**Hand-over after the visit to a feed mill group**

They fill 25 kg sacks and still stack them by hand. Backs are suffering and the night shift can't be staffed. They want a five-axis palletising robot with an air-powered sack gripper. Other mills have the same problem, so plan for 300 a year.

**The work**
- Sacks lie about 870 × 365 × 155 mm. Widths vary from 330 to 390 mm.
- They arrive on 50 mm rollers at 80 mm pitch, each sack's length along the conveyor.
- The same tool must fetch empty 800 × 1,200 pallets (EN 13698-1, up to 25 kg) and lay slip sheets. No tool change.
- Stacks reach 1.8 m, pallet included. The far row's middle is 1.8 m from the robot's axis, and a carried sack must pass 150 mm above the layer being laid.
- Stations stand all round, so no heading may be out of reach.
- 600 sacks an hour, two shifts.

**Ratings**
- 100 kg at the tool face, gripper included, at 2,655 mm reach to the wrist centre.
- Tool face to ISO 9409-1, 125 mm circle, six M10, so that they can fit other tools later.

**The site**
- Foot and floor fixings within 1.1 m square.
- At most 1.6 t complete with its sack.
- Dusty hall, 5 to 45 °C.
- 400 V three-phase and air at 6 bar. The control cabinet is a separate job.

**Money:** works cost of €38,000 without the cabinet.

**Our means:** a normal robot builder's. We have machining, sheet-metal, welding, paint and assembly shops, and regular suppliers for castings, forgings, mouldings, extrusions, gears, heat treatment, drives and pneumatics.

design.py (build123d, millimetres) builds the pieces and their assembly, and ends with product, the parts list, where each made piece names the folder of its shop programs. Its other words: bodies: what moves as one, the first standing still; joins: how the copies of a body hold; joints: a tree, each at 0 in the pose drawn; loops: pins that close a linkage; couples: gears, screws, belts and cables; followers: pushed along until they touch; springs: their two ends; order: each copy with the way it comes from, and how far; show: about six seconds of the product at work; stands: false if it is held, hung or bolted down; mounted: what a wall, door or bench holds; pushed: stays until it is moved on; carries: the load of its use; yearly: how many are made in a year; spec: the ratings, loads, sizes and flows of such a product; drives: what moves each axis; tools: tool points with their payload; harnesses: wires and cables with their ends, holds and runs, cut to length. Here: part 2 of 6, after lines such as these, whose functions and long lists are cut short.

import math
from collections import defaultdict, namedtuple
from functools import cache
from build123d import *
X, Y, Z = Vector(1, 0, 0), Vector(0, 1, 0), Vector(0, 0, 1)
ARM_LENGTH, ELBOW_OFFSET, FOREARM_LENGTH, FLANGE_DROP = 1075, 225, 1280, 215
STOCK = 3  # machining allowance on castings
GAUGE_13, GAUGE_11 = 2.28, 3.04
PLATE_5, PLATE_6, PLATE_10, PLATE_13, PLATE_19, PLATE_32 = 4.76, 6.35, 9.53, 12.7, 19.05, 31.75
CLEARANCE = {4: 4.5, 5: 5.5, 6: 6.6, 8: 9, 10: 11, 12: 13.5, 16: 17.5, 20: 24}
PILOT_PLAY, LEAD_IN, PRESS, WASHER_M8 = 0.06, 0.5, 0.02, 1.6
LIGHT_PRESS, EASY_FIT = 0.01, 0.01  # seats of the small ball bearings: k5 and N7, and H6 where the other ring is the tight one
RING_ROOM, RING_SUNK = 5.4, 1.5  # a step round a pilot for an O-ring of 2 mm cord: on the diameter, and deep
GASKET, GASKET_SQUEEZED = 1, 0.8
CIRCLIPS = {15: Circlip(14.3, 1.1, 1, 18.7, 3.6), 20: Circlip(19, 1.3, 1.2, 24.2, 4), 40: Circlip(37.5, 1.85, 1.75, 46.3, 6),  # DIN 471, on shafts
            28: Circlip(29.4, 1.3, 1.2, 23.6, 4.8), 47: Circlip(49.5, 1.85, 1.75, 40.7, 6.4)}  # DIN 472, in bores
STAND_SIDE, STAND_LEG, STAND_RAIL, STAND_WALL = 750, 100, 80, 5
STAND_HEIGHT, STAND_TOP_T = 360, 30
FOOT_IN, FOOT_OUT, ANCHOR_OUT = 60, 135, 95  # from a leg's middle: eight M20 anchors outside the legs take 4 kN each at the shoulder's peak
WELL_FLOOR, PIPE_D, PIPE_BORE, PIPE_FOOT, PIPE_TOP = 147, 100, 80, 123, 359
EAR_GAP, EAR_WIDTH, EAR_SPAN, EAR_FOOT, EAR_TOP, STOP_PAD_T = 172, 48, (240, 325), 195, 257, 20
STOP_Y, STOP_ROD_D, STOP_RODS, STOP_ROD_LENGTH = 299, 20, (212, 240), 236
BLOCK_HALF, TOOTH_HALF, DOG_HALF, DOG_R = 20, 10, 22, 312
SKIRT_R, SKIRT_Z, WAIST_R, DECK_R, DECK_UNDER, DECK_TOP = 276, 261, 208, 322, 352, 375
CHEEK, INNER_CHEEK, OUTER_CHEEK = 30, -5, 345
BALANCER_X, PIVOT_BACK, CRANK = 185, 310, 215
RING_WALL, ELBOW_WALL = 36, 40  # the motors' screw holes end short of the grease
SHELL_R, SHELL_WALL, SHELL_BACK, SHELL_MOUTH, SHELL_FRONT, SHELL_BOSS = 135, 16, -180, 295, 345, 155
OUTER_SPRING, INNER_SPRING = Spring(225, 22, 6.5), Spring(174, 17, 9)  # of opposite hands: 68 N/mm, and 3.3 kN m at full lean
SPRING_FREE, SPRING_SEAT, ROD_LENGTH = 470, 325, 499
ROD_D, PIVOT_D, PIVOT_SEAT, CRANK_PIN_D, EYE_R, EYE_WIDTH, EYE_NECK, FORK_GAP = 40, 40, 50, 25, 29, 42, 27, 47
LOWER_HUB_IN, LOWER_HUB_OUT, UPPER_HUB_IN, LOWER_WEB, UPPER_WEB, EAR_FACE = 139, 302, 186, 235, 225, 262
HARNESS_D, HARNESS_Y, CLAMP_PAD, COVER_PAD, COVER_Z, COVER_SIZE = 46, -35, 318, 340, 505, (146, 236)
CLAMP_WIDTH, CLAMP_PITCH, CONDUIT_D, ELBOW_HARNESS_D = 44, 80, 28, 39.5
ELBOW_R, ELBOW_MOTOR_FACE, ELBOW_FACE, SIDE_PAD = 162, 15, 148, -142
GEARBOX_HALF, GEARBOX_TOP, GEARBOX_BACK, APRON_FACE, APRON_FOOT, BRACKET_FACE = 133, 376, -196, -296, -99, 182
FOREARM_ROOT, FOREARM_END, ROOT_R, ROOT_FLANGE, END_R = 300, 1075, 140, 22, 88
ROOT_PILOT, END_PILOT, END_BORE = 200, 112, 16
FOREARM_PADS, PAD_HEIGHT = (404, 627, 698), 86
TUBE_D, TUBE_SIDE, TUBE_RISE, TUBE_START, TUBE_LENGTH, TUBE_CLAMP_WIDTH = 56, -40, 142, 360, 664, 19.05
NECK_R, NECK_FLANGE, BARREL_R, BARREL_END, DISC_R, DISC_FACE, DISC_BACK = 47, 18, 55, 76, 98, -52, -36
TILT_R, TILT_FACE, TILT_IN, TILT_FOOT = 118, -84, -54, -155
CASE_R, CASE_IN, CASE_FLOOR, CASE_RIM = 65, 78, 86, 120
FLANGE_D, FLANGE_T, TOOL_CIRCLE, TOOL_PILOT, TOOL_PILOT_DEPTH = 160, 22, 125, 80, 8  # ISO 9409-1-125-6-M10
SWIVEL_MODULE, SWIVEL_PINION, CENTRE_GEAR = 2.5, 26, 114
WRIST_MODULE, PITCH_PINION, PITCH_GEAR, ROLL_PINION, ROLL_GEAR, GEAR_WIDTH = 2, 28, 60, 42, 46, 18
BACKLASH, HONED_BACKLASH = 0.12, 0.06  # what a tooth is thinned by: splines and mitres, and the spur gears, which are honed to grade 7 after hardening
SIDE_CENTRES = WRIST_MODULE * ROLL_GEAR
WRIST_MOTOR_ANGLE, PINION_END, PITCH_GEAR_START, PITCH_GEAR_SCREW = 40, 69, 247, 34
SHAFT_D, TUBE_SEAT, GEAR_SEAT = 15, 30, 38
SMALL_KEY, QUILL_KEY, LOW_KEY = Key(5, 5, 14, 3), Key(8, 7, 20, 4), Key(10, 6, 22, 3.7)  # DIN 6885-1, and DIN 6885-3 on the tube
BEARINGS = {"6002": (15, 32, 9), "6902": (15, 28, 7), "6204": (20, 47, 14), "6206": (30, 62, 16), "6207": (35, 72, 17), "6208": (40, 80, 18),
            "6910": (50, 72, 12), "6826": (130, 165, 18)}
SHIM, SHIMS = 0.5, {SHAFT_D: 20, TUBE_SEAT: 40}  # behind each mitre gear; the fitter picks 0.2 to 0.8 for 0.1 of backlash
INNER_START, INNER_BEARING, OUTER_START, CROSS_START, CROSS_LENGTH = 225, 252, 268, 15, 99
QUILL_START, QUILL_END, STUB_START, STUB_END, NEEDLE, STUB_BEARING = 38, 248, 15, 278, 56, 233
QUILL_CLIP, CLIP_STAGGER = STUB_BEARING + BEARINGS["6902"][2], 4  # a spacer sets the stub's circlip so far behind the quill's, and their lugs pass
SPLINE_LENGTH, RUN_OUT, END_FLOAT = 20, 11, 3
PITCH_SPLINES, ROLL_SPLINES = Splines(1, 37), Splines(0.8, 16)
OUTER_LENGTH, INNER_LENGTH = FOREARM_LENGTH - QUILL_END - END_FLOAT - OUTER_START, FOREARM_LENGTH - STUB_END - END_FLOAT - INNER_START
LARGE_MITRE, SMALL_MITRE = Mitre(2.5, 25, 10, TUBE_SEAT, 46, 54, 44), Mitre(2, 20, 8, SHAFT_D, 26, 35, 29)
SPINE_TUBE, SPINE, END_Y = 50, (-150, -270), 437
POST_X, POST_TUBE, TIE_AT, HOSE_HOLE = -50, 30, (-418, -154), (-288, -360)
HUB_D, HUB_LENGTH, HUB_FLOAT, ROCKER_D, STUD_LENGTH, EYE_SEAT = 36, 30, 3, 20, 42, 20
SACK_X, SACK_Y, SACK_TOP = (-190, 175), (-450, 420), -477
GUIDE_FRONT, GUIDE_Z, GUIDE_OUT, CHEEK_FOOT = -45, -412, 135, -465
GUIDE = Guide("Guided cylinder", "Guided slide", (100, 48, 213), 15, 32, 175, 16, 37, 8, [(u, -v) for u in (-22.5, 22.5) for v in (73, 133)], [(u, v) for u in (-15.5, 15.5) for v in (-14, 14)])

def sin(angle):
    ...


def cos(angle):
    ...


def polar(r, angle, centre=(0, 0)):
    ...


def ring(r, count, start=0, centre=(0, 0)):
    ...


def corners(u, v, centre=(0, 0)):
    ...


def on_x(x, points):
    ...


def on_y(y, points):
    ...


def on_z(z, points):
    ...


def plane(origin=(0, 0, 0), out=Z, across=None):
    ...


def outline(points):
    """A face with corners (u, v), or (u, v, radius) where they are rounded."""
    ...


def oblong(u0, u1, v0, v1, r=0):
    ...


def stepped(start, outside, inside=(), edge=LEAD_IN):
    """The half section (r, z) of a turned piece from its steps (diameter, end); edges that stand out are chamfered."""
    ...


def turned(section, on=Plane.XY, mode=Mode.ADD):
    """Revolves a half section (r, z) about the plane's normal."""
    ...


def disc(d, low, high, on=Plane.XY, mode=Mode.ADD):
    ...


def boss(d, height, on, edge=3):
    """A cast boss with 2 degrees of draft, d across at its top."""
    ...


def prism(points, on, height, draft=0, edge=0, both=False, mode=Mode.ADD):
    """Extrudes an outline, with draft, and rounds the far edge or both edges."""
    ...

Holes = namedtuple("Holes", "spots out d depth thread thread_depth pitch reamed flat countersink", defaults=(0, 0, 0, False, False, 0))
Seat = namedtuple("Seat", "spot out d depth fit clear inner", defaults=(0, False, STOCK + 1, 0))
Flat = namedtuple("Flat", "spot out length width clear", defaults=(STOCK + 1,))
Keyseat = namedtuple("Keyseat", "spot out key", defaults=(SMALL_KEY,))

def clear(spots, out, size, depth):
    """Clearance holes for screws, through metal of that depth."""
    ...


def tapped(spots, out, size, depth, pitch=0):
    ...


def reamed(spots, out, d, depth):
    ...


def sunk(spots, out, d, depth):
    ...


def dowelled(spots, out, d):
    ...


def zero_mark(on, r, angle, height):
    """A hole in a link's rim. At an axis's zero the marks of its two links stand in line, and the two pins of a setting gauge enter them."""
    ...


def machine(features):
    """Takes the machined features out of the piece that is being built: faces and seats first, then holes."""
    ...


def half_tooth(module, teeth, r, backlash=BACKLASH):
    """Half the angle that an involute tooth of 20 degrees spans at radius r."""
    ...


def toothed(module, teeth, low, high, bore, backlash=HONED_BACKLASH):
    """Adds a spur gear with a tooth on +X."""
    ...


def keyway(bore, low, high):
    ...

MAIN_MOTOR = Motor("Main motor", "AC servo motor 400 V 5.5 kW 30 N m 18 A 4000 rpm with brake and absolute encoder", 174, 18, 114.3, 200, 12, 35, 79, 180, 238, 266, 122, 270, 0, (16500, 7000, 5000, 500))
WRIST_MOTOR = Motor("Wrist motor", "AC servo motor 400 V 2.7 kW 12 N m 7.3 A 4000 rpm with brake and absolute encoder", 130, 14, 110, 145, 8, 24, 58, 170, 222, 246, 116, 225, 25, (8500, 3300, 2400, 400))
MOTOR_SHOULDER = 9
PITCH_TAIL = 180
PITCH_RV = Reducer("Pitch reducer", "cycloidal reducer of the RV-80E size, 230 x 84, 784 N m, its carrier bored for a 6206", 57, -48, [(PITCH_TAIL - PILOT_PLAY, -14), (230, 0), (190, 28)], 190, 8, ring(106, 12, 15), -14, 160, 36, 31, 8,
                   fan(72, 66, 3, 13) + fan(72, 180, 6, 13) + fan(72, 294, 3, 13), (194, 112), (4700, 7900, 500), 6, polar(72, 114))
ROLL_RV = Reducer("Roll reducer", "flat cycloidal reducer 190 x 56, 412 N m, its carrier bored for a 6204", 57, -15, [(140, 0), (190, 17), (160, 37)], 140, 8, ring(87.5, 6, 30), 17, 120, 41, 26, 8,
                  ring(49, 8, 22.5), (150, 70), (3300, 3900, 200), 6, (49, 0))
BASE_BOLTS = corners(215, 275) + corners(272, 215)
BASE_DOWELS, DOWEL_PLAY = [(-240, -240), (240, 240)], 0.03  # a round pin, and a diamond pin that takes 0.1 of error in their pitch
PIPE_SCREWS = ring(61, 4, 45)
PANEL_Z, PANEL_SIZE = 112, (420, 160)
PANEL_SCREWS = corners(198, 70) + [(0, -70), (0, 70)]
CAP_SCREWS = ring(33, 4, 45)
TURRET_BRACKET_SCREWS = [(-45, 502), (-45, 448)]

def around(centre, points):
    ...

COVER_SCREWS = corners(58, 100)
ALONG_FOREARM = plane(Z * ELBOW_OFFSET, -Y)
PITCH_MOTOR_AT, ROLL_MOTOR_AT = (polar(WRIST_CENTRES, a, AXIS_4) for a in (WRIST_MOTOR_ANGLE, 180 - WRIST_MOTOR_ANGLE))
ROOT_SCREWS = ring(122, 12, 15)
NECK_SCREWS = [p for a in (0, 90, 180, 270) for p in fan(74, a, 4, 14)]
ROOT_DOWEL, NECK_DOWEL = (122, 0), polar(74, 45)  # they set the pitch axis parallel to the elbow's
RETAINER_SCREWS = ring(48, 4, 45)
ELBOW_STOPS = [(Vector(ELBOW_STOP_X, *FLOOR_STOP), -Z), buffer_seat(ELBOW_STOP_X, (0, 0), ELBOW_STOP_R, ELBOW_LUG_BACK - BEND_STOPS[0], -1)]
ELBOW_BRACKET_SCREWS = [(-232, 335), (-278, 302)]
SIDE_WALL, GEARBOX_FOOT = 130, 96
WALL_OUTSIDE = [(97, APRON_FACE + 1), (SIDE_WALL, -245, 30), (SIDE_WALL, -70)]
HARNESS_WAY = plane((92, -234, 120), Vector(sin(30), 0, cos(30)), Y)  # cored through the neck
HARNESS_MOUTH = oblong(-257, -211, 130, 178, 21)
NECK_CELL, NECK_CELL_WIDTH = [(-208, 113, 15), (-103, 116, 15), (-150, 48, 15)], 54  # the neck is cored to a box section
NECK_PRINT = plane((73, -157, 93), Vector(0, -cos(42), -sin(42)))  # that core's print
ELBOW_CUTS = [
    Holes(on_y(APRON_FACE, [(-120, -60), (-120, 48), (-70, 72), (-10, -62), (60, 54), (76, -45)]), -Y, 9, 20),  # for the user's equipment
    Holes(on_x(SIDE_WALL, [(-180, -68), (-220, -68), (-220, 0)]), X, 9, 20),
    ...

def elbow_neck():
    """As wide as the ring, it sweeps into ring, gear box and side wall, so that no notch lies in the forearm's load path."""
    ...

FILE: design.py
@cache
def elbow_casting():
    with BuildPart() as casting:
        side, front = plane(out=X), plane(Y * APRON_FACE, -Y)
        turned([(0, ELBOW_MOTOR_FACE + 1), (ELBOW_R, ELBOW_MOTOR_FACE + 1, 14), (ELBOW_R, ELBOW_FACE + STOCK), (0, ELBOW_FACE + STOCK)], side)
        prism(oblong(-89, 89, -89, 89, 22), side.offset(ELBOW_MOTOR_FACE - STOCK), 10)
        # Gear box of the wrist motors, with the forearm's seat in front.
        section = lambda r: outline([(-GEARBOX_HALF, GEARBOX_TOP, r), (-GEARBOX_HALF, 190, 40), (-80, GEARBOX_FOOT, 20), (80, GEARBOX_FOOT, 20), (GEARBOX_HALF, 190, 40), (GEARBOX_HALF, GEARBOX_TOP, r)])
        loft([plane(Y * y, -Y) * section(r) for y, r in ((GEARBOX_BACK - 1, 22), (APRON_FACE + 4, 92))], ruled=True)
        prism(oblong(-GEARBOX_HALF + 1, GEARBOX_HALF - 1, -67, 67, 10), plane((0, GEARBOX_BACK + STOCK, PITCH_MOTOR_AT[1]), -Y), 14)
        turned([(0, 268), (ROOT_R + 1, 268, 8), (ROOT_R, FOREARM_ROOT + STOCK), (0, FOREARM_ROOT + STOCK)], ALONG_FOREARM)
        prism(oblong(-264, -210, 212, 300, 8), side.offset(SIDE_PAD), 16)  # pad for the user's equipment
        # Apron, side wall and floor that tie the gear box to the ring.
        prism(oblong(SIDE_PAD, 96, APRON_FOOT, 180, 8), front.offset(-16), 16, edge=3)
        prism([(88, APRON_FACE + 1), *WALL_OUTSIDE, (112, -70), (112, -240, 14), (88, -278)], Plane.XY.offset(APRON_FOOT + 2), 222)
        prism([(-130, APRON_FACE + 3), (94, APRON_FACE + 3), (127, -243), (127, -90), (24, -90), (24, -125), (-130, -235, 20)], Plane.XY.offset(APRON_FOOT - 6), 18, edge=3, both=True)
        add(elbow_neck())
        for spot in ELBOW_BRACKET_SCREWS:
            boss(26, ELBOW_FACE - 120, plane((120, *spot), X), 2)
        (floor_seat, down), (ring_seat, back) = ELBOW_STOPS
        boss(46, 30, plane(floor_seat, down).offset(-30), 2)
        prism(oblong(-23, 23, -45, 22, 8), plane(ring_seat, back, -X).offset(-44), 44, edge=1.5)
        # Reducer well, gear room and the tool lines' window
        turned([(0, 0), (28, 0), (28, ELBOW_MOTOR_FACE + ELBOW_WALL), (130, ELBOW_MOTOR_FACE + ELBOW_WALL, 8), (132, 160), (0, 160)], side, Mode.SUBTRACT)
        turned([(0, 218), (97, 218, 8), (97, 310), (0, 310)], ALONG_FOREARM, Mode.SUBTRACT)
        for u, v in (PITCH_MOTOR_AT, ROLL_MOTOR_AT):
            turned([(0, 185), (50, 185), (50, 249, 3), (33, 252), (33, 268), (25, 273), (0, 273)], plane((u, 0, v), -Y), Mode.SUBTRACT)
        prism(oblong(-36, 36, -22, 22, 8), front.offset(-17), 20, mode=Mode.SUBTRACT)
        prism(oblong(-22, 22, -18, 18, 17), HARNESS_WAY.offset(-70), 200, mode=Mode.SUBTRACT)
        prism(HARNESS_MOUTH, side.offset(SIDE_WALL - 22), 30, mode=Mode.SUBTRACT)
        prism(NECK_CELL, side.offset(NECK_PRINT.origin.X - NECK_CELL_WIDTH / 2), NECK_CELL_WIDTH, edge=10, both=True, mode=Mode.SUBTRACT)
        disc(28, 0, 60, NECK_PRINT, Mode.SUBTRACT)
    return casting.part


def make_elbow_housing():
    with BuildPart() as housing:
        add(elbow_casting())
        machine(ELBOW_CUTS)
    return housing.part


# The forearm lies along Z, measured from the elbow axis, with its pads on +Y.
ROOT_BEARING = FOREARM_ROOT - 6
LOCATING_BORE, LOCATING_D, LOCATING_WIDTH = BEARINGS["6208"]
ROOT_CORE, END_CORE = 70, END_PILOT - 2 * STOCK
PAD_SCREWS = [(10, 0), (40, 0)]
FOREARM_OUTSIDE = [(ROOT_R + STOCK, FOREARM_ROOT + ROOT_FLANGE), (106, FOREARM_ROOT + ROOT_FLANGE + 1.5, 8), (79, 392, 120), (66, 1012, 40),
                   (END_R, 1040, 8), (END_R, FOREARM_END + STOCK)]
FOREARM_TURNING = [  # what the lathe takes from the root, under its screws, and from the wrist end
    [(0, 280), (150, 280), (150, FOREARM_ROOT + ROOT_FLANGE + 2), (ROOT_R, FOREARM_ROOT + ROOT_FLANGE + 2), (ROOT_R, FOREARM_ROOT + 1), (ROOT_R - 1, FOREARM_ROOT),
     ((ROOT_PILOT - PILOT_PLAY) / 2, FOREARM_ROOT), ((ROOT_PILOT - PILOT_PLAY) / 2, ROOT_BEARING + 1), (ROOT_PILOT / 2 - 1, ROOT_BEARING), (LOCATING_D / 2 + LEAD_IN, ROOT_BEARING),
     (LOCATING_D / 2, ROOT_BEARING + LEAD_IN), (LOCATING_D / 2, ROOT_BEARING + LOCATING_WIDTH), (0, ROOT_BEARING + LOCATING_WIDTH)],
    oblong(111, 150, FOREARM_ROOT + ROOT_FLANGE - 1, FOREARM_ROOT + ROOT_FLANGE + 2),
    [(0, 1090), (95, 1090), (95, FOREARM_END), *(((END_PILOT + RING_ROOM) / 2, FOREARM_END - z) for z in (0, RING_SUNK)),
     (END_PILOT / 2 + LEAD_IN, FOREARM_END - RING_SUNK), (END_PILOT / 2, FOREARM_END - RING_SUNK - LEAD_IN), (END_PILOT / 2, FOREARM_END - END_BORE), (0, FOREARM_END - END_BORE)]]
FOREARM_CUTS = [
    clear(on_z(FOREARM_ROOT, ROOT_SCREWS), -Z, 12, ROOT_FLANGE + 2),
    tapped(on_z(ROOT_BEARING, RETAINER_SCREWS), -Z, 5, 12),
    tapped(on_z(FOREARM_END, NECK_SCREWS), Z, 10, 20),
    dowelled(on_z(FOREARM_ROOT, [ROOT_DOWEL]), -Z, 10),
    dowelled(on_z(FOREARM_END, [NECK_DOWEL]), Z, 10),
    tapped([Vector(u, PAD_HEIGHT, s) for s in FOREARM_PADS for u, _ in PAD_SCREWS], Y, 6, 14)]


@cache
def forearm_casting():
    with BuildPart() as casting:
        turned([(0, ROOT_BEARING - STOCK), (104, ROOT_BEARING - STOCK), (106, FOREARM_ROOT - STOCK), (ROOT_R + STOCK, FOREARM_ROOT - STOCK), *FOREARM_OUTSIDE, (0, FOREARM_END + STOCK)])
        for s in FOREARM_PADS:
            prism(oblong(-51, 51, -20, 20, 8), plane((0, 45, s), Y), PAD_HEIGHT - 45, 2, 2)
        # The hollow for the wrist's shafts
        turned([(0, 270), (ROOT_CORE / 2, 270), (ROOT_CORE / 2, 322), (92, 326, 6), (70, 390, 110), (57, 1020, 20), (END_CORE / 2, 1045), (END_CORE / 2, 1100), (0, 1100)], mode=Mode.SUBTRACT)
    return casting.part


def make_forearm():
    with BuildPart() as forearm:
        add(forearm_casting())
        for section in FOREARM_TURNING:
            turned(section, mode=Mode.SUBTRACT)
        machine(FOREARM_CUTS)
    return forearm.part


# ================================================================ Wrist castings, about the wrist centre
NECK_FACE, NECK_BEARING = FOREARM_LENGTH - FOREARM_END, 90
NECK_MOUTH, SPOT_FACE = NECK_FACE + 6, 1
BARREL_SEAL = BARREL_END - 8  # a shaft seal shuts the mitres' room outside the 6910
BARREL_BEARING = BARREL_SEAL - BEARINGS["6910"][2]
NECK_PLUG = Vector(NECK_R - 2, 78, 0)  # grease goes in at the pitch cover, through the reducer and past the mitres, and out here
ROLL_BEARING = SIDE_CENTRES + SMALL_MITRE.back + SHIM  # from the wrist centre down to the roll input's upper bearing
DISC_SEAT = TILT_FACE + PITCH_RV.face
WRIST_BODY_CUTS = [
    clear(on_x(DISC_BACK, PITCH_RV.carrier_holes), X, 8, DISC_BACK - DISC_FACE + STOCK),
    clear(on_y(NECK_FACE + STOCK, NECK_SCREWS), Y, 10, NECK_FLANGE + STOCK),
    Seat(X * DISC_FACE, -X, 2 * DISC_R + 6),
    Seat(X * DISC_FACE, -X, PITCH_RV.carrier, DISC_SEAT - DISC_FACE, True),
    Seat(X * BARREL_END, X, 2 * BARREL_R + 6),
    Seat(X * BARREL_END, X, 72 - 1.5 * PRESS, BARREL_END - BARREL_BEARING, True),  # tight up to 60 C, and within the bearing's C3 clearance when cold
    Seat(Y * NECK_MOUTH, Y, END_PILOT + 16),
    Seat(Y * NECK_FACE, Y, 2 * END_R + 6, clear=10, inner=END_PILOT - PILOT_PLAY),
    Seat(Y * NECK_MOUTH, Y, LOCATING_D + PRESS, LOCATING_WIDTH, True),
    Seat(Y * (NECK_MOUTH - LOCATING_WIDTH), Y, 73, 12),
    Seat(Y * (NECK_BEARING + 17), Y, 72 + PRESS, 18),  # the front bearing floats; the cored cone leads it in
    sunk(on_x(DISC_BACK, PITCH_RV.carrier_holes), X, 17, SPOT_FACE),
    tapped(on_y(NECK_MOUTH, RETAINER_SCREWS), Y, 5, 12),
    dowelled(on_y(NECK_FACE, [NECK_DOWEL]), Y, 10),
    dowelled(on_x(DISC_SEAT, [PITCH_RV.dowel_at]), -X, PITCH_RV.dowel),
    zero_mark(plane(out=X), DISC_R, 90, DISC_FACE + 6),
    tapped([NECK_PLUG], X, 10, 11, 1),
    sunk([NECK_PLUG + X * 2], X, 17, 2)]


@cache
def wrist_body_casting():
    with BuildPart() as casting:
        neck, barrel = plane(out=Y), plane(out=X)
        turned([(0, 0), (NECK_R, 0), (NECK_R, 150, 50), (62, NECK_FACE - NECK_FLANGE, 3), (END_R, NECK_FACE - NECK_FLANGE, 3), (END_R, NECK_FACE + STOCK),
                (END_PILOT / 2 + 4, NECK_FACE + STOCK), (END_PILOT / 2 + STOCK, NECK_MOUTH + STOCK), (0, NECK_MOUTH + STOCK)], neck)
        turned([(0, DISC_FACE - STOCK), (DISC_R, DISC_FACE - STOCK), (DISC_R, DISC_BACK, 6), (BARREL_R + 1, DISC_BACK, 4), (BARREL_R, BARREL_END + STOCK), (0, BARREL_END + STOCK)], barrel)
        # Rooms for the mitre gears, cored 4 clear of their teeth
        turned([(0, 0), (37, 0), (37, NECK_BEARING), (34, NECK_BEARING + 3), (34, NECK_BEARING + 17), (39, NECK_BEARING + 22), (40, 178), (35, 186), (37, 220), (0, 220)], neck, Mode.SUBTRACT)
        turned([(0, -60), (40, -60), (40, BARREL_BEARING - 14, 4), (33, BARREL_BEARING - 8), (33, 90), (0, 90)], barrel, Mode.SUBTRACT)
    return casting.part


def make_wrist_body():
    with BuildPart() as body:
        add(wrist_body_casting())
        machine(WRIST_BODY_CUTS)
    return body.part


PITCH_RANGE = 125
CROSS_AXES = [(0, 0), (0, -SIDE_CENTRES)]
CARTRIDGE_SCREWS = ring(32, 4, 45)
SIDE_COVER_SCREWS = [(s * u, v) for u, v in ((38, 44), (54, -46), (44, -140)) for s in (-1, 1)]
ROLL_GREASE = [(Vector(*polar(101.5, a), TILT_FOOT + 18), Vector(*polar(1, a))) for a in (60, 120)]  # inlet and outlet
TILT_CUTS = [
    tapped(on_x(TILT_FACE, PITCH_RV.holes), -X, 8, 24),
    Seat(X * TILT_FACE, -X, 2 * TILT_R + 6),
    Seat(X * TILT_FACE, -X, PITCH_RV.pilot, TILT_IN - TILT_FACE + 1, True),
    Flat(Vector(CASE_RIM, 0, -46), X, 170, 270),
    *[Seat(spot, X, 84) for spot in on_x(CASE_FLOOR, CROSS_AXES)],
    Seat(X * CASE_FLOOR, X, 50 + PRESS, CASE_FLOOR - CASE_IN + 1, True),
    Seat(Vector(CASE_FLOOR, *CROSS_AXES[1]), X, 50 + PRESS, 54, True),
    Seat(Vector(CASE_FLOOR - 54, *CROSS_AXES[1]), X, 46, 20),
    tapped(on_x(CASE_FLOOR, [p for c in CROSS_AXES for p in around(c, CARTRIDGE_SCREWS)]), X, 5, 10),
    tapped(on_x(CASE_RIM, SIDE_COVER_SCREWS), X, 5, 14),
    Flat(Vector(10, 0, TILT_FOOT), -Z, 260, 240),
    Seat(Z * TILT_FOOT, -Z, ROLL_RV.pilot, 16, True),
    Seat(Z * (TILT_FOOT + 16), -Z, BEARINGS["6204"][1] + PRESS, 12, True),
    Seat(Z * (TILT_FOOT + 28), -Z, 44, 25),
    tapped(on_z(TILT_FOOT, ROLL_RV.holes), -Z, 8, 15.5),
    Holes(on_z(TILT_FOOT + 21, ring(37, 2, 90)), -Z, 6, 12),  # grease passes round the bearing to the mitre gears
    zero_mark(plane(out=X), TILT_R, 180, TILT_IN - 14),
    zero_mark(Plane.XY, 101.5, 240, TILT_FOOT + 8),
    *[Holes([spot], out, 5, 56, 6, 10, 1) for spot, out in ROLL_GREASE]]


@cache
def tilt_casting():
    with BuildPart() as casting:
        side, foot = plane(out=X), TILT_FOOT - STOCK
        turned([(0, foot), (102, foot), (101, TILT_FOOT + 27, 6), (0, TILT_FOOT + 30)])
        prism([(-66, -135), (66, -135), (44, -96, 30), (24, -59, 20), (-24, -59, 20), (-44, -96, 30)], side.offset(TILT_IN - 6), CASE_IN - TILT_IN + 10)
        # Room for the wrist body's disc, its screws and, at each end of the range, its neck.
        turned([(0, TILT_IN - 10), (DISC_R + 3, TILT_IN - 10), (DISC_R + 3, DISC_BACK + 3, 3), (83, DISC_BACK + 3), (83, DISC_BACK + 12, 3), (0, DISC_BACK + 12)], side, Mode.SUBTRACT)
        for way in (-1, 1):
            turned([(0, 0), (NECK_R + 2.5, 0), (NECK_R + 2.5, 144), (70, 192), (0, 192)], plane(out=Vector(0, way * sin(PITCH_RANGE), cos(PITCH_RANGE))), Mode.SUBTRACT)
        turned([(0, TILT_FACE - STOCK), (TILT_R, TILT_FACE - STOCK), (TILT_R, TILT_IN, 6), (0, TILT_IN)], side)
        prism([(-98, -58), (-62, foot), (62, foot), (98, -58)], side.offset(TILT_FACE + 1), TILT_IN - TILT_FACE - 2)
        disc(PITCH_RV.pilot - 2 * STOCK, TILT_FACE - 10, TILT_IN + 1, side, Mode.SUBTRACT)
        prism([(-CASE_R, foot, 12), (CASE_R, foot, 12), (CASE_R, CASE_R, 62), (-CASE_R, CASE_R, 62)], side.offset(CASE_IN), CASE_RIM + STOCK - CASE_IN)
        for centre in CROSS_AXES:
            turned([(0, CASE_FLOOR + STOCK), (50.5, CASE_FLOOR + STOCK, 3), (51.5, 130), (0, 130)], plane((0, *centre), X), Mode.SUBTRACT)
        # Cored rooms for the roll reducer and its mitre gears
        turned([(0, foot - 1), (67, foot - 1), (67, TILT_FOOT + 13), (60, TILT_FOOT + 13), (58, TILT_FOOT + 21, 3), (33, TILT_FOOT + 21, 3), (32, TILT_FOOT + 13),
                (20, TILT_FOOT + 13), (20, TILT_FOOT + 32), (44, TILT_FOOT + 32, 3), (26, -102, 10), (26, -88, 10), (18, -76, 6), (0, -76)], mode=Mode.SUBTRACT)
        disc(40, 0, 100, plane((0, *CROSS_AXES[1]), X), Mode.SUBTRACT)
    return casting.part


def make_tilting_housing():
    with BuildPart() as housing:
        add(tilt_casting())
        machine(TILT_CUTS)
    return housing.part


# ================================================================ Balancer: Z along the rod from the pivot, X along the pivot
SHELL_FLANGE = oblong(-SHELL_R - 2, SHELL_R + 2, -SHELL_R - 2, SHELL_R + 2, 70)
SHELL_SCREWS = corners(118, 82) + corners(82, 118)
LID_SCREWS = ring(66, 4, 45)
SHELL_LUGS = [(SHELL_R + 16, z) for z in (-90, 110)]  # lifting lugs underneath
SHELL_PILOT, BUSH_D, GUIDE_BUSH_D = 244, 48, 55
SHELL_CUTS = [
    Holes(on_x(9, SHELL_LUGS), X, 9, 20),
    *[f for out in (X, -X) for f in (Seat(out * SHELL_BOSS, out, 100), Seat(out * SHELL_BOSS, out, BUSH_D, 44, True))],
    tapped(on_z(SHELL_MOUTH, SHELL_SCREWS), Z, 12, 22),
    tapped(on_z(SHELL_BACK, ring(86, 2)), -Z, 10, 21),  # vents; jack screws in them take the preload off the pins
    tapped(on_z(SHELL_BACK, LID_SCREWS), -Z, 6, 20)]
SHELL_TURNING = [[(0, SHELL_MOUTH + 10), (170, SHELL_MOUTH + 10), (170, SHELL_MOUTH), (SHELL_PILOT / 2 + 1, SHELL_MOUTH), (SHELL_PILOT / 2, SHELL_MOUTH - 1),
                  (SHELL_PILOT / 2, SHELL_MOUTH - 7), (0, SHELL_MOUTH - 7)]]


@cache
def shell_casting():
    with BuildPart() as casting:
        turned([(0, SHELL_BACK), (102, SHELL_BACK, 14), (SHELL_R, SHELL_BACK + 42, 46), (SHELL_R, SHELL_MOUTH), (0, SHELL_MOUTH)])
        prism(SHELL_FLANGE, plane(Z * (SHELL_MOUTH + STOCK), -Z), 38)
        for out in (X, -X):
            boss(84, SHELL_BOSS + STOCK - 110, plane(out * 110, out), 0)
        for spot in SHELL_LUGS:
            prism(oblong(-30, 14, -16, 16, 12), plane((-9, *spot), X), 18)
        inner = SHELL_R - SHELL_WALL
        turned([(0, SHELL_BACK - 5), (52, SHELL_BACK - 5), (52, SHELL_BACK + 17), (96, SHELL_BACK + 17, 8), (inner, SHELL_BACK + 45, 26), (inner, 310), (0, 310)], mode=Mode.SUBTRACT)
    return casting.part


def make_balancer_shell():
    with BuildPart() as shell:
        add(shell_casting())
        turned(SHELL_TURNING[0], mode=Mode.SUBTRACT)
        machine(SHELL_CUTS)
    return shell.part


FRONT_TURNING = [[(0, SHELL_MOUTH - 15), (170, SHELL_MOUTH - 15), (170, SHELL_MOUTH), ((SHELL_PILOT - 0.1) / 2, SHELL_MOUTH), ((SHELL_PILOT - 0.1) / 2, SHELL_MOUTH - 4),
                  (SHELL_PILOT / 2 - 1, SHELL_MOUTH - 5), (114, SHELL_MOUTH - 5), (114, SPRING_SEAT), (GUIDE_BUSH_D / 2, SPRING_SEAT), (GUIDE_BUSH_D / 2, SHELL_FRONT + 5), (0, SHELL_FRONT + 5)],
                 [(0, SHELL_FRONT + 10), (170, SHELL_FRONT + 10), (170, SHELL_FRONT), (GUIDE_BUSH_D / 2 + 1, SHELL_FRONT), (GUIDE_BUSH_D / 2 - 1, SHELL_FRONT - 2), (0, SHELL_FRONT - 2)]]
GREASE_WAY = 10
FRONT_NIPPLE = Vector(0, 4 - SHELL_R, SHELL_FRONT - GREASE_WAY)
FRONT_CUTS = [clear(on_z(SHELL_FRONT, SHELL_SCREWS), Z, 12, SHELL_FRONT - SHELL_MOUTH), sunk(on_z(SHELL_FRONT, SHELL_SCREWS), Z, 20, 13),
              sunk([FRONT_NIPPLE - Y * 5], -Y, 16, 5), Holes([FRONT_NIPPLE], -Y, 9, SHELL_R - GUIDE_BUSH_D / 2 - 3, 10, 8, 1)]


FRONT_ROOM = [(0, 275), (111, 275), (112, SHELL_MOUTH - 5 - STOCK), (110, SPRING_SEAT - STOCK, 4), (24, SPRING_SEAT - STOCK), (22, 360), (0, 360)]


@cache
def front_body():
    with BuildPart() as body:
        prism(SHELL_FLANGE, Plane.XY.offset(SHELL_MOUTH - 5 - STOCK), SHELL_FRONT - SHELL_MOUTH + 5 + 2 * STOCK, 1.5, 8)
    return body.part


def make_balancer_front():
    with BuildPart() as front:
        add(front_body())
        for section in [FRONT_ROOM, *FRONT_TURNING]:
            turned(section, mode=Mode.SUBTRACT)
        machine(FRONT_CUTS)
    return front.part


# ================================================================ Turned pieces: half section, further cuts, teeth and keyway
Turned = namedtuple("Turned", "section cuts teeth bore grooves", defaults=((), None, 0, ()))
Groove = namedtuple("Groove", "top floor low high")  # the diameter that it is cut into, its own, and its two ends


def circlip_groove(d, face, way=1):
    """The ring bears on what ends at face, and lies that way from it."""
    return Groove(d, CIRCLIPS[d].groove, *sorted((face, face + way * CIRCLIPS[d].width)))


def turned_piece(shape):
    with BuildPart() as piece:
        turned(shape.section)
        if shape.teeth:
            module, teeth, low, high = shape.teeth
            turned(oblong(module * (teeth / 2 - 1.5), module * teeth, low, high), mode=Mode.SUBTRACT)
            toothed(module, teeth, low, high, module * (teeth - 3.5), HONED_BACKLASH if shape.bore else BACKLASH)
        for g in shape.grooves:
            turned(oblong(*sorted((g.floor / 2, g.top / 2 + math.copysign(1, g.top - g.floor))), g.low, g.high), mode=Mode.SUBTRACT)
        if shape.bore:
            keyway(shape.bore, -100, 100)
        machine(shape.cuts)
    return piece.part


def gear_blank(module, teeth, low, high, hubs, bores, start=0):
    """hubs: the steps before and after the teeth."""
    steps = [*hubs[0], (module * (teeth + 2), high), *hubs[1]]
    section = [p for p in stepped(start, steps, bores) if p[0] < module * teeth / 2]
    rim = next(k for k, p in enumerate(section) if p[1] >= high)
    section[rim:rim] = [(module * (teeth / 2 + 1), z) for z in (low, high)]
    return Turned(section, (), (module, teeth, low, high), round(bores[-1][0]))


def hub_thread(hub, bore, z, size=5):
    """For a set screw, a quarter turn from the keyway."""
    return tapped([Vector(0, hub / 2, z)], Y, size, (hub - bore) / 2 + 2)


def over_splines(s):
    return s.module * (s.teeth + 2)


def run_out(s, end):
    """The neck behind the splines of a shaft's end, into which the hob runs out."""
    return Groove(over_splines(s), round(s.module * (s.teeth - 2.75), 1), end - SPLINE_LENGTH - RUN_OUT, end - SPLINE_LENGTH)


def splined_shaft(s, start, outside, inside, cuts, grooves=(), bore=()):
    """A shaft whose last step ends where its splines' neck begins. bore: a half section, from the splined end, in place of steps."""
    end = outside[-1][1] + RUN_OUT + SPLINE_LENGTH
    section = stepped(start, [*outside, (over_splines(s), end)], inside)
    return Turned([*section[:-2], *bore] if bore else section, cuts, (*s, end - SPLINE_LENGTH, end), 0, [run_out(s, end), *grooves])


def splined_hole(s):
    """The broach's outline, with 0.04 of play at each flank."""
    flank = [(r, half_tooth(*s, r) + math.degrees(0.04 / r)) for r in (s.module * (s.teeth / 2 + h) for h in (-1.1, -0.45, 0.1, 0.65, 1.2))]
    return [polar(r, 360 * k / s.teeth + side * angle) for k in range(s.teeth) for side in (-1, 1) for r, angle in flank[::-side]]


def sleeve_blank(s, d, screw):
    """Its set screw bears on the long shaft's neck; the wrist's shaft slides in the other end."""
    length, bore = RUN_OUT + 2 * SPLINE_LENGTH + END_FLOAT, s.module * (s.teeth - 2)
    return Turned(stepped(0, [(d, length)], [(bore, length)], 2), [hub_thread(d, bore, SLEEVE_SCREW, screw)])


def sleeve_piece(blank, s):
    with BuildPart() as sleeve:
        turned(blank.section)
        prism(splined_hole(s), Plane.XY.offset(-1), 100, mode=Mode.SUBTRACT)
        machine(blank.cuts)
    return sleeve.part


# Gears, shafts and bearing cartridges
SWIVEL_PINION_SHAPE = gear_blank(SWIVEL_MODULE, SWIVEL_PINION, 52, 82, ([(54, 52)], []), [(MAIN_MOTOR.shaft, 82)], MOTOR_SHOULDER)
PITCH_PINION_SHAPE = gear_blank(WRIST_MODULE, PITCH_PINION, 51, PINION_END, ([(40, 51)], []), [(WRIST_MOTOR.shaft, PINION_END)], MOTOR_SHOULDER)
ROLL_PINION_SHAPE = gear_blank(WRIST_MODULE, ROLL_PINION, 29, 47, ([(40, 29)], [(40, PINION_END)]), [(WRIST_MOTOR.shaft, PINION_END)], MOTOR_SHOULDER)
PITCH_GEAR_LENGTH, PITCH_GEAR_BEARING = ROOT_BEARING - PITCH_GEAR_START, INNER_BEARING - PITCH_GEAR_START
PITCH_GEAR_SHAPE = gear_blank(WRIST_MODULE, PITCH_GEAR, 0, GEAR_WIDTH, ([], [(58, PITCH_GEAR_LENGTH - 2), (50, PITCH_GEAR_LENGTH)]), [(47 + EASY_FIT, PITCH_GEAR_BEARING + 14), (GEAR_SEAT, PITCH_GEAR_LENGTH)])._replace(
    cuts=[hub_thread(58, GEAR_SEAT, PITCH_GEAR_SCREW)], grooves=[circlip_groove(47, PITCH_GEAR_BEARING, -1)])
ROLL_GEAR_SHAPE = gear_blank(WRIST_MODULE, ROLL_GEAR, 0, GEAR_WIDTH, ([], []), [(SHAFT_D - LIGHT_PRESS, GEAR_WIDTH)])._replace(
    cuts=[tapped(on_z(GEAR_WIDTH, ring(26, 2, 90)), Z, 8, GEAR_WIDTH + 3)])  # it is warmed on, and drawn off by these two threads

GEAR_SPACER = Turned(stepped(0, [(20, 6)], [(SHAFT_D + 0.2, 6)], 0.3))
STUB_SPACER = Turned(stepped(0, [(18, CLIP_STAGGER)], [(SHAFT_D + 0.1, CLIP_STAGGER)], 0.2))
OUTER_KEY, INNER_KEY, STUB_KEY, CROSS_KEYS, SLEEVE_SCREW = 13, 9, 25, (10, CROSS_LENGTH - 9), 6.5
OUTER_SLEEVE, INNER_SLEEVE = (length - SPLINE_LENGTH - RUN_OUT for length in (OUTER_LENGTH, INNER_LENGTH))
OUTER_SHAFT = splined_shaft(PITCH_SPLINES, 0, [(GEAR_SEAT + PRESS, ROOT_BEARING - OUTER_START), (LOCATING_BORE + PRESS, ROOT_BEARING + LOCATING_WIDTH - OUTER_START), (45, OUTER_SLEEVE)],
                            [(26, OUTER_LENGTH)], [Keyseat(Vector(GEAR_SEAT / 2, 0, OUTER_KEY), X, LOW_KEY)])
# 24 thick on a span of 780, the inner shaft whirls at 4800 rpm; it runs at 3420 at most.
INNER_SHAFT = splined_shaft(ROLL_SPLINES, 0, [(SHAFT_D, GEAR_WIDTH), (20 + LIGHT_PRESS, INNER_BEARING + 14 - INNER_START), (24, INNER_SLEEVE)], (),
                            [Keyseat(Vector(SHAFT_D / 2, 0, INNER_KEY), X), tapped([Z * 0], -Z, 6, 12)], [circlip_groove(20, INNER_BEARING - INNER_START, -1)])
QUILL_BORE = [(14 + LEAD_IN, QUILL_END), (14 + EASY_FIT / 2, QUILL_END - LEAD_IN), (14 + EASY_FIT / 2, STUB_BEARING), (11, STUB_BEARING), (11, NEEDLE + 14.3), (10.5, NEEDLE + 14), (10.5, NEEDLE),
              (10.25, NEEDLE), (10.25, NEEDLE - 1), (8, NEEDLE - 1), (8, QUILL_START)]
# Each mitre's thrust passes by a shoulder to the rear bearing of its shaft: the stub's to a circlip in the quill, the quill's to the neck's retainer.
PITCH_QUILL = splined_shaft(PITCH_SPLINES, QUILL_START,
                            [(TUBE_SEAT + PRESS, LARGE_MITRE.back + SHIM), (34.6, NECK_BEARING - 1), (35 + PRESS, NECK_BEARING + 17), (46, NECK_MOUTH - LOCATING_WIDTH), (LOCATING_BORE + PRESS, QUILL_END - SPLINE_LENGTH - RUN_OUT)],
                            (), [Keyseat(Vector(TUBE_SEAT / 2, 0, LARGE_MITRE.back - QUILL_KEY.length / 2), X, QUILL_KEY)], [circlip_groove(LOCATING_BORE, NECK_MOUTH), circlip_groove(28, QUILL_CLIP)], QUILL_BORE)
ROLL_STUB = splined_shaft(ROLL_SPLINES, STUB_START, [(SHAFT_D, NEEDLE + 14), (19, STUB_BEARING), (SHAFT_D + LIGHT_PRESS, STUB_END - SPLINE_LENGTH - RUN_OUT)], (),
                          [Keyseat(Vector(SHAFT_D / 2, 0, STUB_KEY), X)], [circlip_groove(SHAFT_D, z) for z in (QUILL_CLIP + CLIP_STAGGER, SMALL_MITRE.back + SHIM)])
PITCH_SLEEVE, ROLL_SLEEVE = sleeve_blank(PITCH_SPLINES, 52, 5), sleeve_blank(ROLL_SPLINES, 24, 4)
CARTRIDGE_START, CARTRIDGE_END = SMALL_MITRE.back + SHIM, CASE_FLOOR + 4
CARTRIDGE = Turned(stepped(CARTRIDGE_START, [(50, CASE_FLOOR), (76, CARTRIDGE_END)], [(32 - LIGHT_PRESS, CARTRIDGE_START + 9), (28, CARTRIDGE_END - 9), (32 - LIGHT_PRESS, CARTRIDGE_END)]),
                   [clear(on_z(CARTRIDGE_END, CARTRIDGE_SCREWS), Z, 5, 4)])
CABLE_PIPE = Turned(stepped(PIPE_FOOT - WELL_FLOOR, [(PIPE_D - 0.2, 0), (140, 6), (PIPE_D, PIPE_TOP - WELL_FLOOR)], [(PIPE_BORE, PIPE_TOP - WELL_FLOOR)], 1.5), [clear(on_z(6, PIPE_SCREWS), Z, 6, 6)])


def make_swivel_pinion():
    return turned_piece(SWIVEL_PINION_SHAPE)


def make_pitch_pinion():
    return turned_piece(PITCH_PINION_SHAPE)


def make_roll_pinion():
    return turned_piece(ROLL_PINION_SHAPE)


def make_pitch_gear():
    return turned_piece(PITCH_GEAR_SHAPE)


def make_roll_gear():
    return turned_piece(ROLL_GEAR_SHAPE)


def make_gear_spacer():
    return turned_piece(GEAR_SPACER)


def make_stub_spacer():
    return turned_piece(STUB_SPACER)


def make_pitch_quill():
    return turned_piece(PITCH_QUILL)


def make_roll_stub():
    return turned_piece(ROLL_STUB)


def make_pitch_sleeve():
    return sleeve_piece(PITCH_SLEEVE, PITCH_SPLINES)


def make_roll_sleeve():
    return sleeve_piece(ROLL_SLEEVE, ROLL_SPLINES)


def make_outer_shaft():
    return turned_piece(OUTER_SHAFT)


CROSS_SHAFT = Turned(stepped(0, [(SHAFT_D, CROSS_LENGTH)]), [*(Keyseat(Vector(SHAFT_D / 2, 0, z), X) for z in CROSS_KEYS), tapped([Z * CROSS_LENGTH], Z, 6, 12)])


def make_inner_shaft():
    return turned_piece(INNER_SHAFT)


def make_cross_shaft():
    return turned_piece(CROSS_SHAFT)


def make_bearing_cartridge():
    return turned_piece(CARTRIDGE)


def make_cable_pipe():
    return turned_piece(CABLE_PIPE)


def flanged_pin(length, steps, bush):
    """A grease way leads from the flange to the middle of the bush, so far under it."""
    spots, d = on_z(PIN_FLANGE, CAP_SCREWS), steps[0][0]
    return Turned(stepped(-length, [*((size - 0.04, end) for size, end in steps), (90, PIN_FLANGE)], edge=1), [
        clear(spots, Z, 6, PIN_FLANGE), sunk(spots, Z, 11, 6), Holes([Z * PIN_FLANGE], Z, 9, PIN_FLANGE + bush + 2, 10, 9, 1), Holes([Vector(0, d / 2, -bush)], Y, 3, d / 2)])


def threaded_end(shoulder, length):
    tip, r = shoulder - length, ROD_THREAD / 2
    return [(0, tip), (r - 2, tip), (r, tip + 2), (r, shoulder - RELIEF), (RELIEF_D / 2, shoulder - RELIEF), (RELIEF_D / 2, shoulder)]


# The balancer's inside
ROD_THREAD, RELIEF, RELIEF_D, DISC_T, EYE_BORE, PIN_FLANGE = 24, 6, 19.5, 18, 32, 10
PIVOT_PIN = flanged_pin(66, [(PIVOT_D, -CHEEK - 3), (PIVOT_SEAT, 0)], 50)  # its shoulder sets the balancer's end play
CRANK_PIN = flanged_pin(120, [(CRANK_PIN_D, 0)], EAR_FACE - BALANCER_X)
# Pressed in 0.04 tight, a bush closes by 0.03. It is bored over size, and so keeps 0.07 of play on its pin. A groove spreads the grease.
BUSH_OVER = 0.06
PIVOT_BUSH = Turned(stepped(-32, [(BUSH_D + 2 * PRESS, 0), (66, 2.8)], [(PIVOT_D + BUSH_OVER, 2.8)]), grooves=[Groove(PIVOT_D, PIVOT_D + 2, -16, -12)])
EYE_BUSH = Turned(stepped(-EYE_WIDTH / 2, [(EYE_BORE + 2 * PRESS, EYE_WIDTH / 2)], [(CRANK_PIN_D + BUSH_OVER, EYE_WIDTH / 2)]), grooves=[Groove(CRANK_PIN_D, CRANK_PIN_D + 2, -2, 2)])
# The rod's bush has a wiper in its flange, and grease comes to it from a nipple on top of the front plate, by a groove outside and one inside.
WIPER, GUIDE_FLANGE = (50, 5), 8
GUIDE_BUSH = Turned(stepped(-94, [(GUIDE_BUSH_D + 2 * PRESS, 0), (80, GUIDE_FLANGE)], [(ROD_D + 0.1, GUIDE_FLANGE - WIPER[1]), (WIPER[0], GUIDE_FLANGE)]),
                    [Holes([Vector(0, -GUIDE_BUSH_D / 2, -GREASE_WAY)], -Y, 3, 9)],
                    grooves=[Groove(top, floor, -GREASE_WAY - 2, -GREASE_WAY + 2) for top, floor in ((GUIDE_BUSH_D, GUIDE_BUSH_D - 2), (ROD_D, ROD_D + 3))])
BALANCER_ROD = Turned([*threaded_end(0, 43), *stepped(0, [(ROD_D, ROD_LENGTH)], edge=1.5)[:-1]], [tapped([Z * ROD_LENGTH], Z, ROD_THREAD, 42)])
ROD_EYE = Turned([*threaded_end(-EYE_NECK, 36), (EYE_R, -EYE_NECK, 9), (EYE_R, EYE_R - 2, 22), (0, EYE_R - 2)],
                 [Seat(X * EYE_WIDTH / 2, X, 90, clear=14), Seat(X * EYE_WIDTH / 2, X, EYE_BORE, EYE_WIDTH + 1, True), Seat(-X * EYE_WIDTH / 2, -X, 90, clear=14)])
SPRING_DISC = Turned(stepped(-DISC_T, [(OUTER_SPRING.d + 1, 0), (INNER_SPRING.d - 2 * INNER_SPRING.wire - 3, 8)], [(25, 0), (ROD_D + 0.5, 8)], 1.5))


def make_pivot_pin():
    return turned_piece(PIVOT_PIN)


def make_crank_pin():
    return turned_piece(CRANK_PIN)


def make_pivot_bush():
    return turned_piece(PIVOT_BUSH)


def make_eye_bush():
    return turned_piece(EYE_BUSH)


def make_guide_bush():
    return turned_piece(GUIDE_BUSH)


def make_balancer_rod():
    return turned_piece(BALANCER_ROD)


def make_rod_eye():
    return turned_piece(ROD_EYE)


def make_spring_disc():
    return turned_piece(SPRING_DISC)


def coiled_piece(size):
    with BuildPart() as spring:
        turned(oblong(size.d / 2 - size.wire, size.d / 2, 0, SPRING_FITTED))
    return spring.part


def make_balancer_spring():
    return coiled_piece(OUTER_SPRING)


def make_inner_spring():
    return coiled_piece(INNER_SPRING)


TOOL_SCREWS, TOOL_DOWEL = ring(TOOL_CIRCLE / 2, 6, 30), (-TOOL_CIRCLE / 2, 0)
CARRIER_SEAT = FLANGE_DROP + TILT_FOOT - ROLL_RV.face
# The flange is blind: with the carrier's O-ring it shuts the roll reducer's grease in, and it takes the thrust of the input's lower bearing.
FLANGE_RIM = stepped(0, [(FLANGE_D, FLANGE_T)])[:4]
FLANGE_PILOT = [(TOOL_PILOT / 2 + LEAD_IN, 0), (TOOL_PILOT / 2, LEAD_IN), (TOOL_PILOT / 2, TOOL_PILOT_DEPTH), (0, TOOL_PILOT_DEPTH)]
FLANGE_RECESS = [(ROLL_RV.carrier / 2 + LEAD_IN, FLANGE_T), (ROLL_RV.carrier / 2, FLANGE_T - LEAD_IN), (ROLL_RV.carrier / 2, CARRIER_SEAT), (19, CARRIER_SEAT), (19, CARRIER_SEAT - 2), (0, CARRIER_SEAT - 2)]
TOOL_FLANGE = Turned([*FLANGE_PILOT[::-1], *FLANGE_RIM, *FLANGE_RECESS], [
    tapped(on_z(0, TOOL_SCREWS), -Z, 10, FLANGE_T + 3), reamed(on_z(0, [TOOL_DOWEL]), -Z, 10, 14),
    clear(on_z(0, ROLL_RV.carrier_holes), -Z, 8, CARRIER_SEAT), sunk(on_z(0, ROLL_RV.carrier_holes), -Z, 14, 9),
    dowelled(on_z(CARRIER_SEAT, [ROLL_RV.dowel_at]), Z, ROLL_RV.dowel), zero_mark(Plane.XY, FLANGE_D / 2, 240, FLANGE_T / 2)])
PITCH_COVER_RIM, PITCH_COVER_SEAL, COVER_FLOOR = 10, 186, PITCH_RV.head - PITCH_RV.back + 0.5
PITCH_COVER_T, COVER_NIPPLE = COVER_FLOOR + 14, 55
# The cover is centred on the reducer's tail, and the pitch input's rear bearing floats in its pocket
COVER_POCKET = [(PITCH_TAIL / 2 + LEAD_IN, 0), (PITCH_TAIL / 2, LEAD_IN), (PITCH_TAIL / 2, COVER_FLOOR), (16.5, COVER_FLOOR), (16 + PRESS / 2, COVER_FLOOR + LEAD_IN), (16 + PRESS / 2, COVER_FLOOR + 9.5), (0, COVER_FLOOR + 9.5)]
PITCH_COVER = Turned([*COVER_POCKET[::-1], (115, 0), (115, PITCH_COVER_RIM, 2), (97, PITCH_COVER_RIM), (97, PITCH_COVER_T, 14), (0, PITCH_COVER_T)],
                     [clear(on_z(PITCH_COVER_RIM, PITCH_RV.holes), Z, 8, PITCH_COVER_RIM), Holes(on_z(PITCH_COVER_T, [(0, -COVER_NIPPLE)]), Z, 5, 16, 6, 9, 1)])
GLAND_THREAD, COLLAR_DEPTH = 32, 16
TUBE_COLLAR = Turned(stepped(-COLLAR_DEPTH, [(70, 12)], [(TUBE_D + 0.2, 0), (GLAND_THREAD, 12)]), [Holes([Vector(*polar(35, a), -COLLAR_DEPTH / 2)], Vector(*polar(1, a)), 5, 14, 6, 10, 1) for a in (235, 305)])
HUB = Turned(stepped(-HUB_LENGTH / 2, [(HUB_D, HUB_LENGTH / 2)], [(ROCKER_D + 0.25, HUB_LENGTH / 2)]), [Holes([Y * HUB_D / 2], Y, 6, HUB_D + 1)])
HOOK_TUBE, HOOK_ROOT = 22, 13
HOOK_HUB = Turned(HUB.section, [*HUB.cuts, sunk([X * HUB_D / 2], X, HOOK_TUBE + 1, HUB_D / 2 - HOOK_ROOT)])
STUD = Turned(stepped(-4, [(15.8, 0), (24, STUD_LENGTH)]), [tapped([Z * STUD_LENGTH], Z, 10, 20)])
SPIGOT_SEAT, TOP_PLATE_T = 76, 11.5  # the top plate is faced to this, bored and reamed after welding, and the spigot is then pressed in to its shoulder
SPIGOT = Turned(stepped(1 - TOP_PLATE_T, [(SPIGOT_SEAT + 2 * PRESS, 0), (TOOL_PILOT - PILOT_PLAY, 6)], [(68, 6)]))


def make_tool_flange():
    return turned_piece(TOOL_FLANGE)


def make_pitch_cover():
    return turned_piece(PITCH_COVER)


def make_tube_collar():
    return turned_piece(TUBE_COLLAR)


def make_hub():
    return turned_piece(HUB)


def make_hook_hub():
    return turned_piece(HOOK_HUB)


def make_cylinder_stud():
    return turned_piece(STUD)


def make_centring_spigot():
    return turned_piece(SPIGOT)


# ================================================================ Plates: outline, thickness, cut openings, drilled holes
Plate = namedtuple("Plate", "outline thickness openings cuts", defaults=((), ()))


def rounds(d, points):
    return [Pos(*p) * Face(Wire.make_circle(d / 2)) for p in points]


def window(u, v, centre=(0, 0), r=1):
    return Pos(*centre) * outline(oblong(-u / 2, u / 2, -v / 2, v / 2, r))


def plate_piece(plate):
    with BuildPart() as piece:
        prism(plate.outline, Plane.XY, plate.thickness)
        if plate.openings:
            extrude(list(plate.openings), plate.thickness, dir=Z, mode=Mode.SUBTRACT)
        machine(plate.cuts)
    return piece.part


def centred(u, v, r):
    return oblong(-u / 2, u / 2, -v / 2, v / 2, r)


STAND_HOLE, STAND_LAND, STAND_LAND_AT = 320, 224, 284  # the faced land runs all round, clear of the opening under the base's hollow
STAND_TOP = Plate(centred(STAND_SIDE, STAND_SIDE, 10), PLATE_32, rounds(STAND_HOLE, [(0, 0)]), [
    *[Flat(spot, Z, *size, 2) for spot, size in zip(on_z(STAND_TOP_T, ring(STAND_LAND_AT, 4)), 2 * [(STAND_LAND, 430), (STAND_SIDE + 40, STAND_LAND)])],
    tapped(on_z(STAND_TOP_T, BASE_BOLTS), Z, 20, STAND_TOP_T + 5), dowelled(on_z(STAND_TOP_T, BASE_DOWELS), Z, 16)])
STAND_SHOE = Plate([(*p, 10) for p in ((FOOT_IN, FOOT_IN), (-FOOT_OUT, FOOT_IN), (-FOOT_OUT, -FOOT_IN), (-FOOT_IN, -FOOT_OUT), (FOOT_IN, -FOOT_OUT))], PLATE_19, rounds(22, [(-ANCHOR_OUT, 0), (0, -ANCHOR_OUT)]))
Socket = namedtuple("Socket", "at window screws")
POWER_SOCKET, SIGNAL_SOCKET = Socket((-75, 0), 112, 130), Socket((-15, 0), 82, 103)  # cut-outs and screws of Han 24 B and Han 16 B
PANEL_AIR, BATTERY_AT = (-125, -20), (104, -4)
INSERT_SCREWS = [p for s in (POWER_SOCKET, SIGNAL_SOCKET) for p in corners(16, s.screws / 2, s.at)]
BATTERY_SCREWS, CELLS = corners(60, 30), [(36 * k - 54, 0) for k in range(4)]  # IEC R20 cells
PANEL = Plate(centred(*PANEL_SIZE, 8), PLATE_5, [*rounds(CLEARANCE[6], PANEL_SCREWS), *[window(35, s.window, s.at) for s in (POWER_SOCKET, SIGNAL_SOCKET)], window(152, 44, BATTERY_AT)],
              [tapped(on_z(PLATE_5, INSERT_SCREWS + around(BATTERY_AT, BATTERY_SCREWS)), Z, 4, 7), tapped(on_z(PLATE_5, [PANEL_AIR]), Z, 16, 7, 1)])
BLOCK_SIDE = [(BLOCK_HALF, EAR_FOOT + 2, 2), (BLOCK_HALF, EAR_TOP - 2, 2), (TOOTH_HALF, EAR_TOP - 2, 4), (TOOTH_HALF, SKIRT_Z + 20, 3)]
STOP_BLOCK = Plate([*BLOCK_SIDE, *((-x, z, r) for x, z, r in BLOCK_SIDE[::-1])], PLATE_32, (), [Holes([Vector(BLOCK_HALF, z, PLATE_32 / 2) for z in STOP_RODS], X, STOP_ROD_D + 0.5, 2 * BLOCK_HALF + 1)])
STOP_PAD = Plate(oblong(-20, 20, EAR_FOOT + 2, EAR_TOP - 2, 6), STOP_PAD_T, rounds(STOP_ROD_D - 0.6, [(0, z) for z in STOP_RODS]))
ARM_COVER = Plate(centred(*COVER_SIZE, 14), GAUGE_11, rounds(CLEARANCE[8], COVER_SCREWS))
SIDE_PLUG, SIDE_NIPPLE = (0, 22), (0, -70)
SIDE_COVER = Plate([(-CASE_R, TILT_FOOT + 1, 12), (CASE_R, TILT_FOOT + 1, 12), (CASE_R, CASE_R, 62), (-CASE_R, CASE_R, 62)], PLATE_6, rounds(CLEARANCE[5], SIDE_COVER_SCREWS),
                   [tapped(on_z(PLATE_6, [SIDE_PLUG]), Z, 10, 9, 1), tapped(on_z(PLATE_6, [SIDE_NIPPLE]), Z, 6, 9)])
SIDE_GASKET = Plate(SIDE_COVER.outline, GASKET, [*SIDE_COVER.openings, *rounds(103, CROSS_AXES)])
TURRET_CLAMP, ELBOW_CLAMP = (-118, 476), (-160, 284)
TURRET_BRACKET = Plate(oblong(-140, -28, 422, 530, 6), PLATE_6, rounds(CLEARANCE[8], TURRET_BRACKET_SCREWS), [tapped(on_z(PLATE_6, around(TURRET_CLAMP, ring(CLAMP_PITCH / 2, 2, 90))), Z, 6, 9)])
ELBOW_BRACKET = Plate([(-294, 250, 8), (-134, 230, 8), (-134, 338, 8), (-245, 352, 8), (-294, 320, 8)], PLATE_6, rounds(CLEARANCE[8], ELBOW_BRACKET_SCREWS),
                      [tapped(on_z(PLATE_6, around(ELBOW_CLAMP, ring(CLAMP_PITCH / 2, 2, 90))), Z, 6, 9)])
BALANCER_LID = Plate(centred(156, 156, 78), PLATE_6, rounds(CLEARANCE[6], LID_SCREWS))
RETAINER = Plate(centred(110, 110, 55), GAUGE_11, rounds(71, [(0, 0)]) + rounds(CLEARANCE[5], RETAINER_SCREWS))
END_WASHER = Plate(centred(44, 44, 22), PLATE_5, rounds(CLEARANCE[8], [(0, 0)]))


def make_stand_top():
    return plate_piece(STAND_TOP)


def make_stand_foot():
    return plate_piece(STAND_SHOE)


def make_connector_panel():
    return plate_piece(PANEL)


def make_stop_block():
    return plate_piece(STOP_BLOCK)


def make_stop_pad():
    return plate_piece(STOP_PAD)


def make_arm_cover():
    return plate_piece(ARM_COVER)


def make_side_gasket():
    return plate_piece(SIDE_GASKET)


def make_side_cover():
    return plate_piece(SIDE_COVER)


def make_turret_bracket():
    return plate_piece(TURRET_BRACKET)


def make_elbow_bracket():
    return plate_piece(ELBOW_BRACKET)


def make_balancer_lid():
    return plate_piece(BALANCER_LID)


def make_bearing_retainer():
    return plate_piece(RETAINER)


def make_end_washer():
    return plate_piece(END_WASHER)


# ---------------------------------------------------------------- The gripper's plates
FIXED_BACK = SACK_X[0] - GAUGE_13
VALVES_AT, VALVE_SCREWS = (-262, -298), corners(66, 30)
CHEEK_SCREWS = corners(28.5, 16, (-87.5, -321))  # they blank four threads for the user's equipment
TOP_WINDOW = (110, 156, (-143, 0))
TOP_PLATE = Plate(oblong(-215, 100, -128, 128, 14), PLATE_13, [*rounds(SPIGOT_SEAT - 2 * STOCK, [(0, 0)]), window(*TOP_WINDOW, 16)],
                  [Seat(Z * TOP_PLATE_T, Z, FLANGE_D + 6, clear=2), Seat(Z * TOP_PLATE_T, Z, SPIGOT_SEAT, TOP_PLATE_T + 0.5, True),
                   reamed(on_z(TOP_PLATE_T, [TOOL_DOWEL]), Z, 10.1, TOP_PLATE_T + 0.5), clear(on_z(TOP_PLATE_T, TOOL_SCREWS), Z, 10, TOP_PLATE_T)])
GRIPPER_CHEEK = Plate([(-50, -212, 8), (-165, -212), (-182, -172, 12), (-380, -146, 20), (-444, -112, 16), (-452, -240, 8), (-342, -240), (-342, -342, 8), (-314, -342), (-308, -382, 14), (-263, -382),
                       (-280, -520, 20), (-214, -596, 6), (FIXED_BACK, -596), (FIXED_BACK, CHEEK_FOOT), (-50, CHEEK_FOOT, 8)], PLATE_5,
                      [window(SPINE_TUBE + 0.4, SPINE_TUBE + 0.4, SPINE, 3), outline([(-390, -172, 4), (-215, -195, 4), (-215, -212, 4), (-390, -212, 4)]), *rounds(32.4, [TIE_AT]), *rounds(22, [HOSE_HOLE]),
                       *rounds(CLEARANCE[8], [(GUIDE_FRONT + v, GUIDE_Z + u) for u, v in GUIDE.screws]), window(40, 80, (-88, -285), 8), window(50, 120, (-222, -410), 8), window(34, 100, (-83, -398), 8),
                       window(104, 76, (VALVES_AT[0], -292), 14), window(34, 64, (-148, GUIDE_Z), 10), outline([(-256, -490, 6), (-260, -516, 6), (-212, -572, 6), (-212, -490, 6)])],  # these three lighten it
                      [tapped(on_z(PLATE_5, around(VALVES_AT, VALVE_SCREWS)), Z, 5, 7), tapped(on_z(PLATE_5, CHEEK_SCREWS), Z, 6, 7)])
